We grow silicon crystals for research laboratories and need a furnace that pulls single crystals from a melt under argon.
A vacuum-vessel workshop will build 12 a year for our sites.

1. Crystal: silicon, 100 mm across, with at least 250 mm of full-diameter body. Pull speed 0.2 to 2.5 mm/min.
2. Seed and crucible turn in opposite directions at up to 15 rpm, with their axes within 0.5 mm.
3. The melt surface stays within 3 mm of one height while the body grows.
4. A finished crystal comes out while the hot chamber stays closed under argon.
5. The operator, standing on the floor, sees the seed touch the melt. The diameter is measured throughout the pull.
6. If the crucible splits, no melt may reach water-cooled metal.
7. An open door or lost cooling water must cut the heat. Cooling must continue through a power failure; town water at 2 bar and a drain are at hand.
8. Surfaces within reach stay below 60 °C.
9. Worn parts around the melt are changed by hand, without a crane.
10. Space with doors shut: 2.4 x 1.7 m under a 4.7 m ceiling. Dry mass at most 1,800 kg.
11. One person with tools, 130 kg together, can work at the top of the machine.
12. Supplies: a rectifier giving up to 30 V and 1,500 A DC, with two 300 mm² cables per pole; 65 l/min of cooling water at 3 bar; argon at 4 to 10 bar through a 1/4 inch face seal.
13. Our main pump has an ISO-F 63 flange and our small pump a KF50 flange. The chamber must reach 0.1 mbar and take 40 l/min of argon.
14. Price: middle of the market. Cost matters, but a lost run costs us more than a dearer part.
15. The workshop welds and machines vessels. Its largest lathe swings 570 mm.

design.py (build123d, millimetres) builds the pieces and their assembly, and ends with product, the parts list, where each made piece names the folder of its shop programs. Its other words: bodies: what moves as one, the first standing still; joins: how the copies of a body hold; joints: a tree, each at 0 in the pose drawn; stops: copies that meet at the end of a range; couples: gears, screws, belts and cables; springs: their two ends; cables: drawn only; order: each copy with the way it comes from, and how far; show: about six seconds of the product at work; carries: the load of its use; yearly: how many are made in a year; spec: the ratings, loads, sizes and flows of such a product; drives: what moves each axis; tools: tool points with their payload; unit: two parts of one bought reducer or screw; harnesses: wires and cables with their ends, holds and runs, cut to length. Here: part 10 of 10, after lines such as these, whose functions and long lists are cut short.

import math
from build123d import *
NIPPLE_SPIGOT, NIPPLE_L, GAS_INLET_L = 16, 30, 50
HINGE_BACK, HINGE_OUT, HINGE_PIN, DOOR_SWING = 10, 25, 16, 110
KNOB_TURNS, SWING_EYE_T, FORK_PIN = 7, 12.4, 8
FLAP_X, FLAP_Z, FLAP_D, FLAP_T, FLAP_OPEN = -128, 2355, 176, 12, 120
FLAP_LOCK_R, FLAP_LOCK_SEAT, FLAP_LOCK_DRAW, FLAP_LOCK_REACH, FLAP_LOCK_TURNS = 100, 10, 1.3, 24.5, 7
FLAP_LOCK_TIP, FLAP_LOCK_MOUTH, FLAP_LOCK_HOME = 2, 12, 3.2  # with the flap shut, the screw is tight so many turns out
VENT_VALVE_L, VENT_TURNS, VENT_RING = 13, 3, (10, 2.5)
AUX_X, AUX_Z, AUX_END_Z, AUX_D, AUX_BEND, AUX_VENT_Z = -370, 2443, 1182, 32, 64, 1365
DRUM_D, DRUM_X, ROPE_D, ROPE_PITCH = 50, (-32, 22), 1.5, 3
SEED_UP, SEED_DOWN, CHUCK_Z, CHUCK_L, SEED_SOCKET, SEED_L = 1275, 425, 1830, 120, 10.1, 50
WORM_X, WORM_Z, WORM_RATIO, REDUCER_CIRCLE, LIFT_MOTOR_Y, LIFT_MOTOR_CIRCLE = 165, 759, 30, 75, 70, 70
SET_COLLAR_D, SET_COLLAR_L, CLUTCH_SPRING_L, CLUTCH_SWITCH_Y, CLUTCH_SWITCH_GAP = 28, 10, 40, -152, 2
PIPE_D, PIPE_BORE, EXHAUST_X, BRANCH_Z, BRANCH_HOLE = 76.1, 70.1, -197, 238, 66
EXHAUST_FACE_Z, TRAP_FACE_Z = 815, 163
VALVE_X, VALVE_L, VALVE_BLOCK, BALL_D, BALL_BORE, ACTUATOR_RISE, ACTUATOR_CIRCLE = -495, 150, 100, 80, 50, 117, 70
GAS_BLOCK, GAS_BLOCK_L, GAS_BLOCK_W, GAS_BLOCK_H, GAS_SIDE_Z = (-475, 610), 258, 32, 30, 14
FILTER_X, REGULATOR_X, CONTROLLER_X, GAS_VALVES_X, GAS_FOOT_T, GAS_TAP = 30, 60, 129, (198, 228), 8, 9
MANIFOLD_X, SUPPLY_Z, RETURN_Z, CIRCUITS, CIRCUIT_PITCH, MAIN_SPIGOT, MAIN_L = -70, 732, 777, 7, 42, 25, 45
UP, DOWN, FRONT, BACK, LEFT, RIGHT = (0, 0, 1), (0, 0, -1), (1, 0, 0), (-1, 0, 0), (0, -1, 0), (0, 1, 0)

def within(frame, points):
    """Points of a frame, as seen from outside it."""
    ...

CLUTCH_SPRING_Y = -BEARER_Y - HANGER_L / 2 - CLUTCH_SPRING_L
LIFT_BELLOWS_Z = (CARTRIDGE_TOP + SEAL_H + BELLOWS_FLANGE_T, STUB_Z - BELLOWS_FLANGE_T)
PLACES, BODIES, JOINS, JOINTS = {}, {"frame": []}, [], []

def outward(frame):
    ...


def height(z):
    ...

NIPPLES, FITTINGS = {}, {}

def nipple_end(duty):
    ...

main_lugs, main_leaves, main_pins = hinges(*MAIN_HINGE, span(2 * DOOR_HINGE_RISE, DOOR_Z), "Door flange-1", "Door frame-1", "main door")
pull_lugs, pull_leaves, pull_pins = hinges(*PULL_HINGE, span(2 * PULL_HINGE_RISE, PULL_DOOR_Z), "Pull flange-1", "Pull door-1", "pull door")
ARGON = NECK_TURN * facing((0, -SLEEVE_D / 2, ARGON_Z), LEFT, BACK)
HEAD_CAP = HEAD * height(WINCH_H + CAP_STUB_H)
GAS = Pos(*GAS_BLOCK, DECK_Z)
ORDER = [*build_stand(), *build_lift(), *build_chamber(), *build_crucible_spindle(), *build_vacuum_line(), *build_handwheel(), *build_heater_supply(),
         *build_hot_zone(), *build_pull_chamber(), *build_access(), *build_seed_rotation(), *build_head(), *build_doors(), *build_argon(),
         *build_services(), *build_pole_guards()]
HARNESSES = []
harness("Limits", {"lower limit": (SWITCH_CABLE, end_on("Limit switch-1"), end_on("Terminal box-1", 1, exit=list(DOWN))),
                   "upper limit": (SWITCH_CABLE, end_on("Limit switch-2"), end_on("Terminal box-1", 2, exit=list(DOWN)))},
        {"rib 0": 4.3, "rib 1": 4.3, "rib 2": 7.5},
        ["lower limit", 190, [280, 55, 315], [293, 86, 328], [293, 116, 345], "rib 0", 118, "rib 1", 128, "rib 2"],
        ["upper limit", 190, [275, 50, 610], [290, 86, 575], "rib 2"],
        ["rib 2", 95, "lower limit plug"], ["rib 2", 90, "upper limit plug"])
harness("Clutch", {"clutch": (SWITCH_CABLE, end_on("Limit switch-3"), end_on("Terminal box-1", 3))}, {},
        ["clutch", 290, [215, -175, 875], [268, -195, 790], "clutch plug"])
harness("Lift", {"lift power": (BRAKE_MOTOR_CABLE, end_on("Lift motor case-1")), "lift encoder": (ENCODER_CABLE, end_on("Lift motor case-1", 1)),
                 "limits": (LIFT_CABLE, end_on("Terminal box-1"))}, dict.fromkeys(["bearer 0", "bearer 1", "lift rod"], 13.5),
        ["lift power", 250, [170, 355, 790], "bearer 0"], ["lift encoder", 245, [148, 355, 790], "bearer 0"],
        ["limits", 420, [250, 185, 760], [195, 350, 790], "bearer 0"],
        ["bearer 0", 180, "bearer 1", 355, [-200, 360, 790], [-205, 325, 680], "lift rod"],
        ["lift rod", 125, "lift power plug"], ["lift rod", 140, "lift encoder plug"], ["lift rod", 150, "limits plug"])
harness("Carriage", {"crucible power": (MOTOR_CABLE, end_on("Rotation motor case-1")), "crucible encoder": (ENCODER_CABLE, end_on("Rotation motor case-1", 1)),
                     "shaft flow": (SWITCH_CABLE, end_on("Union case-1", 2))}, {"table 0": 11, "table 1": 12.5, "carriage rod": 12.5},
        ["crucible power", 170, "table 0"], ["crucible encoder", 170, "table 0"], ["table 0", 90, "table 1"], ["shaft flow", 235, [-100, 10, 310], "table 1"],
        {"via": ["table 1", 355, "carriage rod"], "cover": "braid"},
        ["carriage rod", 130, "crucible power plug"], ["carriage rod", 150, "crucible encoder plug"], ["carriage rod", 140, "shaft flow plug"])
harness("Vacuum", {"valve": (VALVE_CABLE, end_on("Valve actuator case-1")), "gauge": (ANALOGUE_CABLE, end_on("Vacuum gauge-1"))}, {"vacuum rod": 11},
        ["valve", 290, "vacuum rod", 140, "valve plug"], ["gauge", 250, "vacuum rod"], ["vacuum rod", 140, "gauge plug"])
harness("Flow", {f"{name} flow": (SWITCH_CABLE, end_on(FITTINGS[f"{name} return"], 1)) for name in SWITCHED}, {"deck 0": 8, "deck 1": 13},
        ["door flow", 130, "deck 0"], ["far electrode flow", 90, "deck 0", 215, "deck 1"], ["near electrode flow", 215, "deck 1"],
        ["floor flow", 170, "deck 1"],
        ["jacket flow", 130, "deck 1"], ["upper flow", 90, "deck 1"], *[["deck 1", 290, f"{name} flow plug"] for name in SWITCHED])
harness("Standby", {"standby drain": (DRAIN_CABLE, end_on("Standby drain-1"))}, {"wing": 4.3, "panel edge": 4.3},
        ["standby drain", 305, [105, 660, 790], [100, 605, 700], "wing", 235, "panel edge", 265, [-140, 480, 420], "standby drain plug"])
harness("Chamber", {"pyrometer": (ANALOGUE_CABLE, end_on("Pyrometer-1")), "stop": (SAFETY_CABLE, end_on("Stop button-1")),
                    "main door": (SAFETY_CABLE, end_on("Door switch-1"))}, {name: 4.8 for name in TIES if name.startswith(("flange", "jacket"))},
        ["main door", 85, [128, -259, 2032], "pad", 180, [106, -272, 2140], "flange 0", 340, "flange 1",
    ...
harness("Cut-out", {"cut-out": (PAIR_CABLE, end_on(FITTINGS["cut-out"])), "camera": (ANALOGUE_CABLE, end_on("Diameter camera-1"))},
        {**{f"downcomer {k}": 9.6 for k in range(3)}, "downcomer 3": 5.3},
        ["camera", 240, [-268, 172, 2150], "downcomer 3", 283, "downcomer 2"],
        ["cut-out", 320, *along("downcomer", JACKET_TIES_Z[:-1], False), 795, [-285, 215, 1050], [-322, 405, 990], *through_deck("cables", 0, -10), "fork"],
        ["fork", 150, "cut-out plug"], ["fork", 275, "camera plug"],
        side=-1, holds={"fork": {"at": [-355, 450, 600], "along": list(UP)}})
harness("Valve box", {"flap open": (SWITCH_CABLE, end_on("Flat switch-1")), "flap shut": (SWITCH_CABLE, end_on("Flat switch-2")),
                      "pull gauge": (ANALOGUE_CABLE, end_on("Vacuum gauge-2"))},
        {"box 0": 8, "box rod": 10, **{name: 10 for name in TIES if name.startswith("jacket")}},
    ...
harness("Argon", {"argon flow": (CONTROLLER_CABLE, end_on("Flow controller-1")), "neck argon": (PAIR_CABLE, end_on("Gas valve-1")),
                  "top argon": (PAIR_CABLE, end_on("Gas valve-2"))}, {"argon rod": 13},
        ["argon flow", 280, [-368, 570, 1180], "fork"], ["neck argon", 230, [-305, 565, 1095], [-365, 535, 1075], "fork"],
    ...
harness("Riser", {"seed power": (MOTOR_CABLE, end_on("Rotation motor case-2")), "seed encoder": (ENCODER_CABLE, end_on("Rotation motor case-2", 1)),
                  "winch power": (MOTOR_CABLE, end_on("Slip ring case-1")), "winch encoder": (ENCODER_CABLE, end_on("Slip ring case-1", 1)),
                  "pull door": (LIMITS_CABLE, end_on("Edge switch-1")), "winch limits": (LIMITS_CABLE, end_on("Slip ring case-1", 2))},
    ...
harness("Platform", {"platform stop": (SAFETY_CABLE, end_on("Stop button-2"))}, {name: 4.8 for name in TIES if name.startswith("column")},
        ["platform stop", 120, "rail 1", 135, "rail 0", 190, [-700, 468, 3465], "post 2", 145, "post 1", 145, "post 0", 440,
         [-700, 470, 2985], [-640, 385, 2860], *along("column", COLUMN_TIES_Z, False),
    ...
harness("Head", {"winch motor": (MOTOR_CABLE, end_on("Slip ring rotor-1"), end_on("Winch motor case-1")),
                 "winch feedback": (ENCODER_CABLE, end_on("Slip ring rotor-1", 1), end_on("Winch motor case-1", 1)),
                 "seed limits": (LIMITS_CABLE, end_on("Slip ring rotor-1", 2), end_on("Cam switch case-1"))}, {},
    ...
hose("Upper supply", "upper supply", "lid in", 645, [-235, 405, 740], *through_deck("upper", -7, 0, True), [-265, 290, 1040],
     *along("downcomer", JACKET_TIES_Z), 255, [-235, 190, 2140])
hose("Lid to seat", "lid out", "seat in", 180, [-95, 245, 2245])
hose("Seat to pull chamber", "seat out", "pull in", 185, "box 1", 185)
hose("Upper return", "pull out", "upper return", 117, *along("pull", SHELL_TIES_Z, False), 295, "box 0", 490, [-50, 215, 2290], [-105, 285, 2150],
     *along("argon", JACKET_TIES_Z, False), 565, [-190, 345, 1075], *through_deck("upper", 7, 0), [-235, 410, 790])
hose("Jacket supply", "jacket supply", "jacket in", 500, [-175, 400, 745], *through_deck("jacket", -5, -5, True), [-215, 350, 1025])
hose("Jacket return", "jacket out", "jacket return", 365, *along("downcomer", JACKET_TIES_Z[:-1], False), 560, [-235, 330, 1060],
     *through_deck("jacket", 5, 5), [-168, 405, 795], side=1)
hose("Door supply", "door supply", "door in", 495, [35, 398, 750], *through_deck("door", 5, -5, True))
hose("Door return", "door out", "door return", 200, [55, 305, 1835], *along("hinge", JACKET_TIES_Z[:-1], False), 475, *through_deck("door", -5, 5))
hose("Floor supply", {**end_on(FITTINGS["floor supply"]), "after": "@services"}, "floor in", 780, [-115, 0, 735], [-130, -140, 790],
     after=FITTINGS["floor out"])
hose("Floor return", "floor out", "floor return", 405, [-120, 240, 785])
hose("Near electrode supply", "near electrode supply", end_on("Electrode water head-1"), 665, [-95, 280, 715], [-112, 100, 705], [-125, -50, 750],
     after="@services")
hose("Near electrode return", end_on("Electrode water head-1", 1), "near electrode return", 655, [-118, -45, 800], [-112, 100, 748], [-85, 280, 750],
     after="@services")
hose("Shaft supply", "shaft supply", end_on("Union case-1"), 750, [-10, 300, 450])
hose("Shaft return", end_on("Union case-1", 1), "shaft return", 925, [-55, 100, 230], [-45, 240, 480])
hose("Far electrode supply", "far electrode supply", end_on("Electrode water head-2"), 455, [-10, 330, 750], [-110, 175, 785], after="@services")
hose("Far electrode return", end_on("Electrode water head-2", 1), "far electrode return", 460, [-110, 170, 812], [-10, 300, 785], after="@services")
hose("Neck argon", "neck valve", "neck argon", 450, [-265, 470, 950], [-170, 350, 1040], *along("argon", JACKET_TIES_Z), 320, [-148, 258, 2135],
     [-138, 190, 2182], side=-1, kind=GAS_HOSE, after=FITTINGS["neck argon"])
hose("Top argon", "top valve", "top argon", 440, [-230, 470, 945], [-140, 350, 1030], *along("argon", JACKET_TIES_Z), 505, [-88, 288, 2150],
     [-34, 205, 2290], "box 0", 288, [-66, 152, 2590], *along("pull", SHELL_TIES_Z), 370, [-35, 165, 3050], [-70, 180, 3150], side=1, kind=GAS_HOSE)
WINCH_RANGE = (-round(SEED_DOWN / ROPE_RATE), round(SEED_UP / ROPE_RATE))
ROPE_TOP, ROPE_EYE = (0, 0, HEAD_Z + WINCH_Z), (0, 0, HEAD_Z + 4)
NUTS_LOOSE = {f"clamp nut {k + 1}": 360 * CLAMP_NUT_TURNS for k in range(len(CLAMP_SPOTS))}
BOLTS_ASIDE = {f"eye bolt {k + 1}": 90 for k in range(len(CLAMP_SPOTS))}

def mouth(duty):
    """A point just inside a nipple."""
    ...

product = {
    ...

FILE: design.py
    "springs": [{"copy": "Lift bellows-1", "from": ["carriage", [0, 0, LIFT_BELLOWS_Z[0]]], "to": ["frame", [0, 0, LIFT_BELLOWS_Z[1]]]},
                {"copy": "Clutch spring-1", "from": ["handwheel", [WORM_X, CLUTCH_SPRING_Y, WORM_Z]],
                 "to": ["frame", [WORM_X, CLUTCH_SPRING_Y + CLUTCH_SPRING_L, WORM_Z]]}],
    # Supplies, from the rectifier, the control cabinet, the chiller and the pumps, which stand apart and hold isolator, fuses and breakers:
    #   23 V DC, 1320 A: the rectifier's cables through the glands of the lug boxes, bus bars, jaws, electrodes, posts, heater
    #   230 V servo amplifiers, through the service panel's couplers: lift motor 1.6 A with its 24 V brake,
    #     crucible and seed rotation 0.6 A each, winch 0.9 A through the slip ring
    #   24 V, 4 A, through the couplers: valve actuator 1.7 A, flow controller 0.2 A, two gas valves 0.2 A each; both gauges, the pyrometer,
    #     the diameter camera and the switches of lift, winch and flap to the controller, which lets the seed down only while the flap is open;
    #     seven flow switches, the heat cut-out, both door switches and both stop buttons to the safety relay, which cuts heater and drives;
    #     the standby drain, 0.35 A, through a relay that any flow switch drops, and that stays out until it is reset;
    #     the handwheel's switch, which blocks the lift's amplifier and lifts its brake while the wheel is pushed in
    #   earth: the stud on the service panel, and a 10 mm2 bond from it to the chamber
    #     town water, 2 bar, and a drain at their standby valves
    #   argon, 4 to 10 bar, up to 50 l/min: the face seal on the gas block
    #   vacuum: the main pump at the ball valve's ISO-F63 flange; the pull chamber's pump, with its own valve, at the pump pipe's KF50 flange
    # The seed's rope is of tungsten, and is wound on the drum; only its free length is drawn
    "cables": [{"d": ROPE_D, "finish": "steel", "through": [["head", list(ROPE_TOP), list(DOWN)], ["head", list(ROPE_EYE), list(DOWN)],
                                                            ["seed", [0, 0, CHUCK_Z + CHUCK_L], list(DOWN)]]}],
    "harnesses": HARNESSES,
    "order": ORDER,
    "show": [
        {"move": {"seed rotation": 360, "crucible rotation": -360, "crucible lift": 70, "winch": 700}, "seconds": 2.5, "steady": True},
        {"move": {"winch": WINCH_RANGE[1], "flap lock": 360 * FLAP_LOCK_TURNS}, "seconds": 1},
        {"move": {"flap": FLAP_OPEN, "pump valve": 90, "star knob": 360 * KNOB_TURNS, **NUTS_LOOSE}, "seconds": 1},
        {"move": {"flap lock": 360 * FLAP_LOCK_HOME, "vent": 360 * VENT_TURNS, "swing bolt": 90, **BOLTS_ASIDE}, "seconds": 0.5},
        {"move": {"pull door": DOOR_SWING, "main door": DOOR_SWING, "crucible lift": 0}, "seconds": 1.5},
    ],
    "carries": [{"on": ["Platform floor-1"], "newtons": 1500}, {"on": ["Rung-5"], "newtons": 1500}],
    "spec": {
        "grams": 1550000,
        "size": [2110, 1460, 4190],  # over the ladder's shoes, the handwheel's grip, the water valves and the pointer
        "volts": 23, "watts": 30000, "mbar": 0.05, "bar": 3, "range_c": [20, 1500], "rpm": 30,
        "vacuum": ["Chamber wall-1", "Door wall-1", "Valve box wall-1", "Pull wall-1", "Winch box-1", "Downpipe-1"],
        "flows": [
            *[{"of": "argon", "bar": 0.1, "in": mouth(inlet), "out": [VALVE_X - VALVE_L / 2 + 8, 0, BRANCH_Z],
               "open": {"pump valve": 0}, "shut": {"pump valve": 90}, "bore": 4} for inlet in ("top argon", "neck argon")],
            *[{"of": "water", "bar": 3, "in": mouth(f"{room} in"), "out": mouth(f"{room} out"), "bore": 6}
              for room in ("floor", "jacket", "lid", "door", "seat", "pull")],
            *[{"of": "water", "bar": 3, "in": list((main * height(MAIN_L - 3)).position), "out": mouth(f"door {name}"), "bore": 7}
              for main, name in zip(PLACES["Main nipple"], ("supply", "return"))],
        ],
        "mates": [
            ["Valve end-2", "ISO-F63 flange", [VALVE_X - VALVE_L / 2, 0, BRANCH_Z], list(BACK)],
            ["Pipe flange-1", "ISO-K63 flange", [EXHAUST_X, 0, EXHAUST_FACE_Z], list(DOWN)],
            ["Pipe flange-3", "ISO-K63 flange", [EXHAUST_X, 0, TRAP_FACE_Z], list(DOWN)],
            ["Pump pipe flange-1", "KF50 flange", [AUX_X, 0, AUX_END_Z], list(DOWN)],
            ["Cap stub-1", "KF50 flange", list(HEAD_CAP.position), list(UP)],
            *[[f"KF16 stub-{k}", "KF16 flange", list(port.position), list(outward(port))] for k, port in enumerate(PLACES["KF16 stub"][:5], 1)],
            ["Gas inlet-1", "weld end 6.35", list((ARGON * height(GAS_INLET_L)).position), list(outward(ARGON))],
            [NIPPLES["argon in"], "face seal 1/4 male", list(nipple_end("argon in").position), list(RIGHT)],
            *[["Gas block-1", mate, list(*within(GAS, [(x, 0, GAS_BLOCK_H)])), list(UP)]
              for mate, x in (("surface mount 1.125 base", GAS_VALVES_X[0]), ("MFC down port base", CONTROLLER_X))],
        ],
    },
}
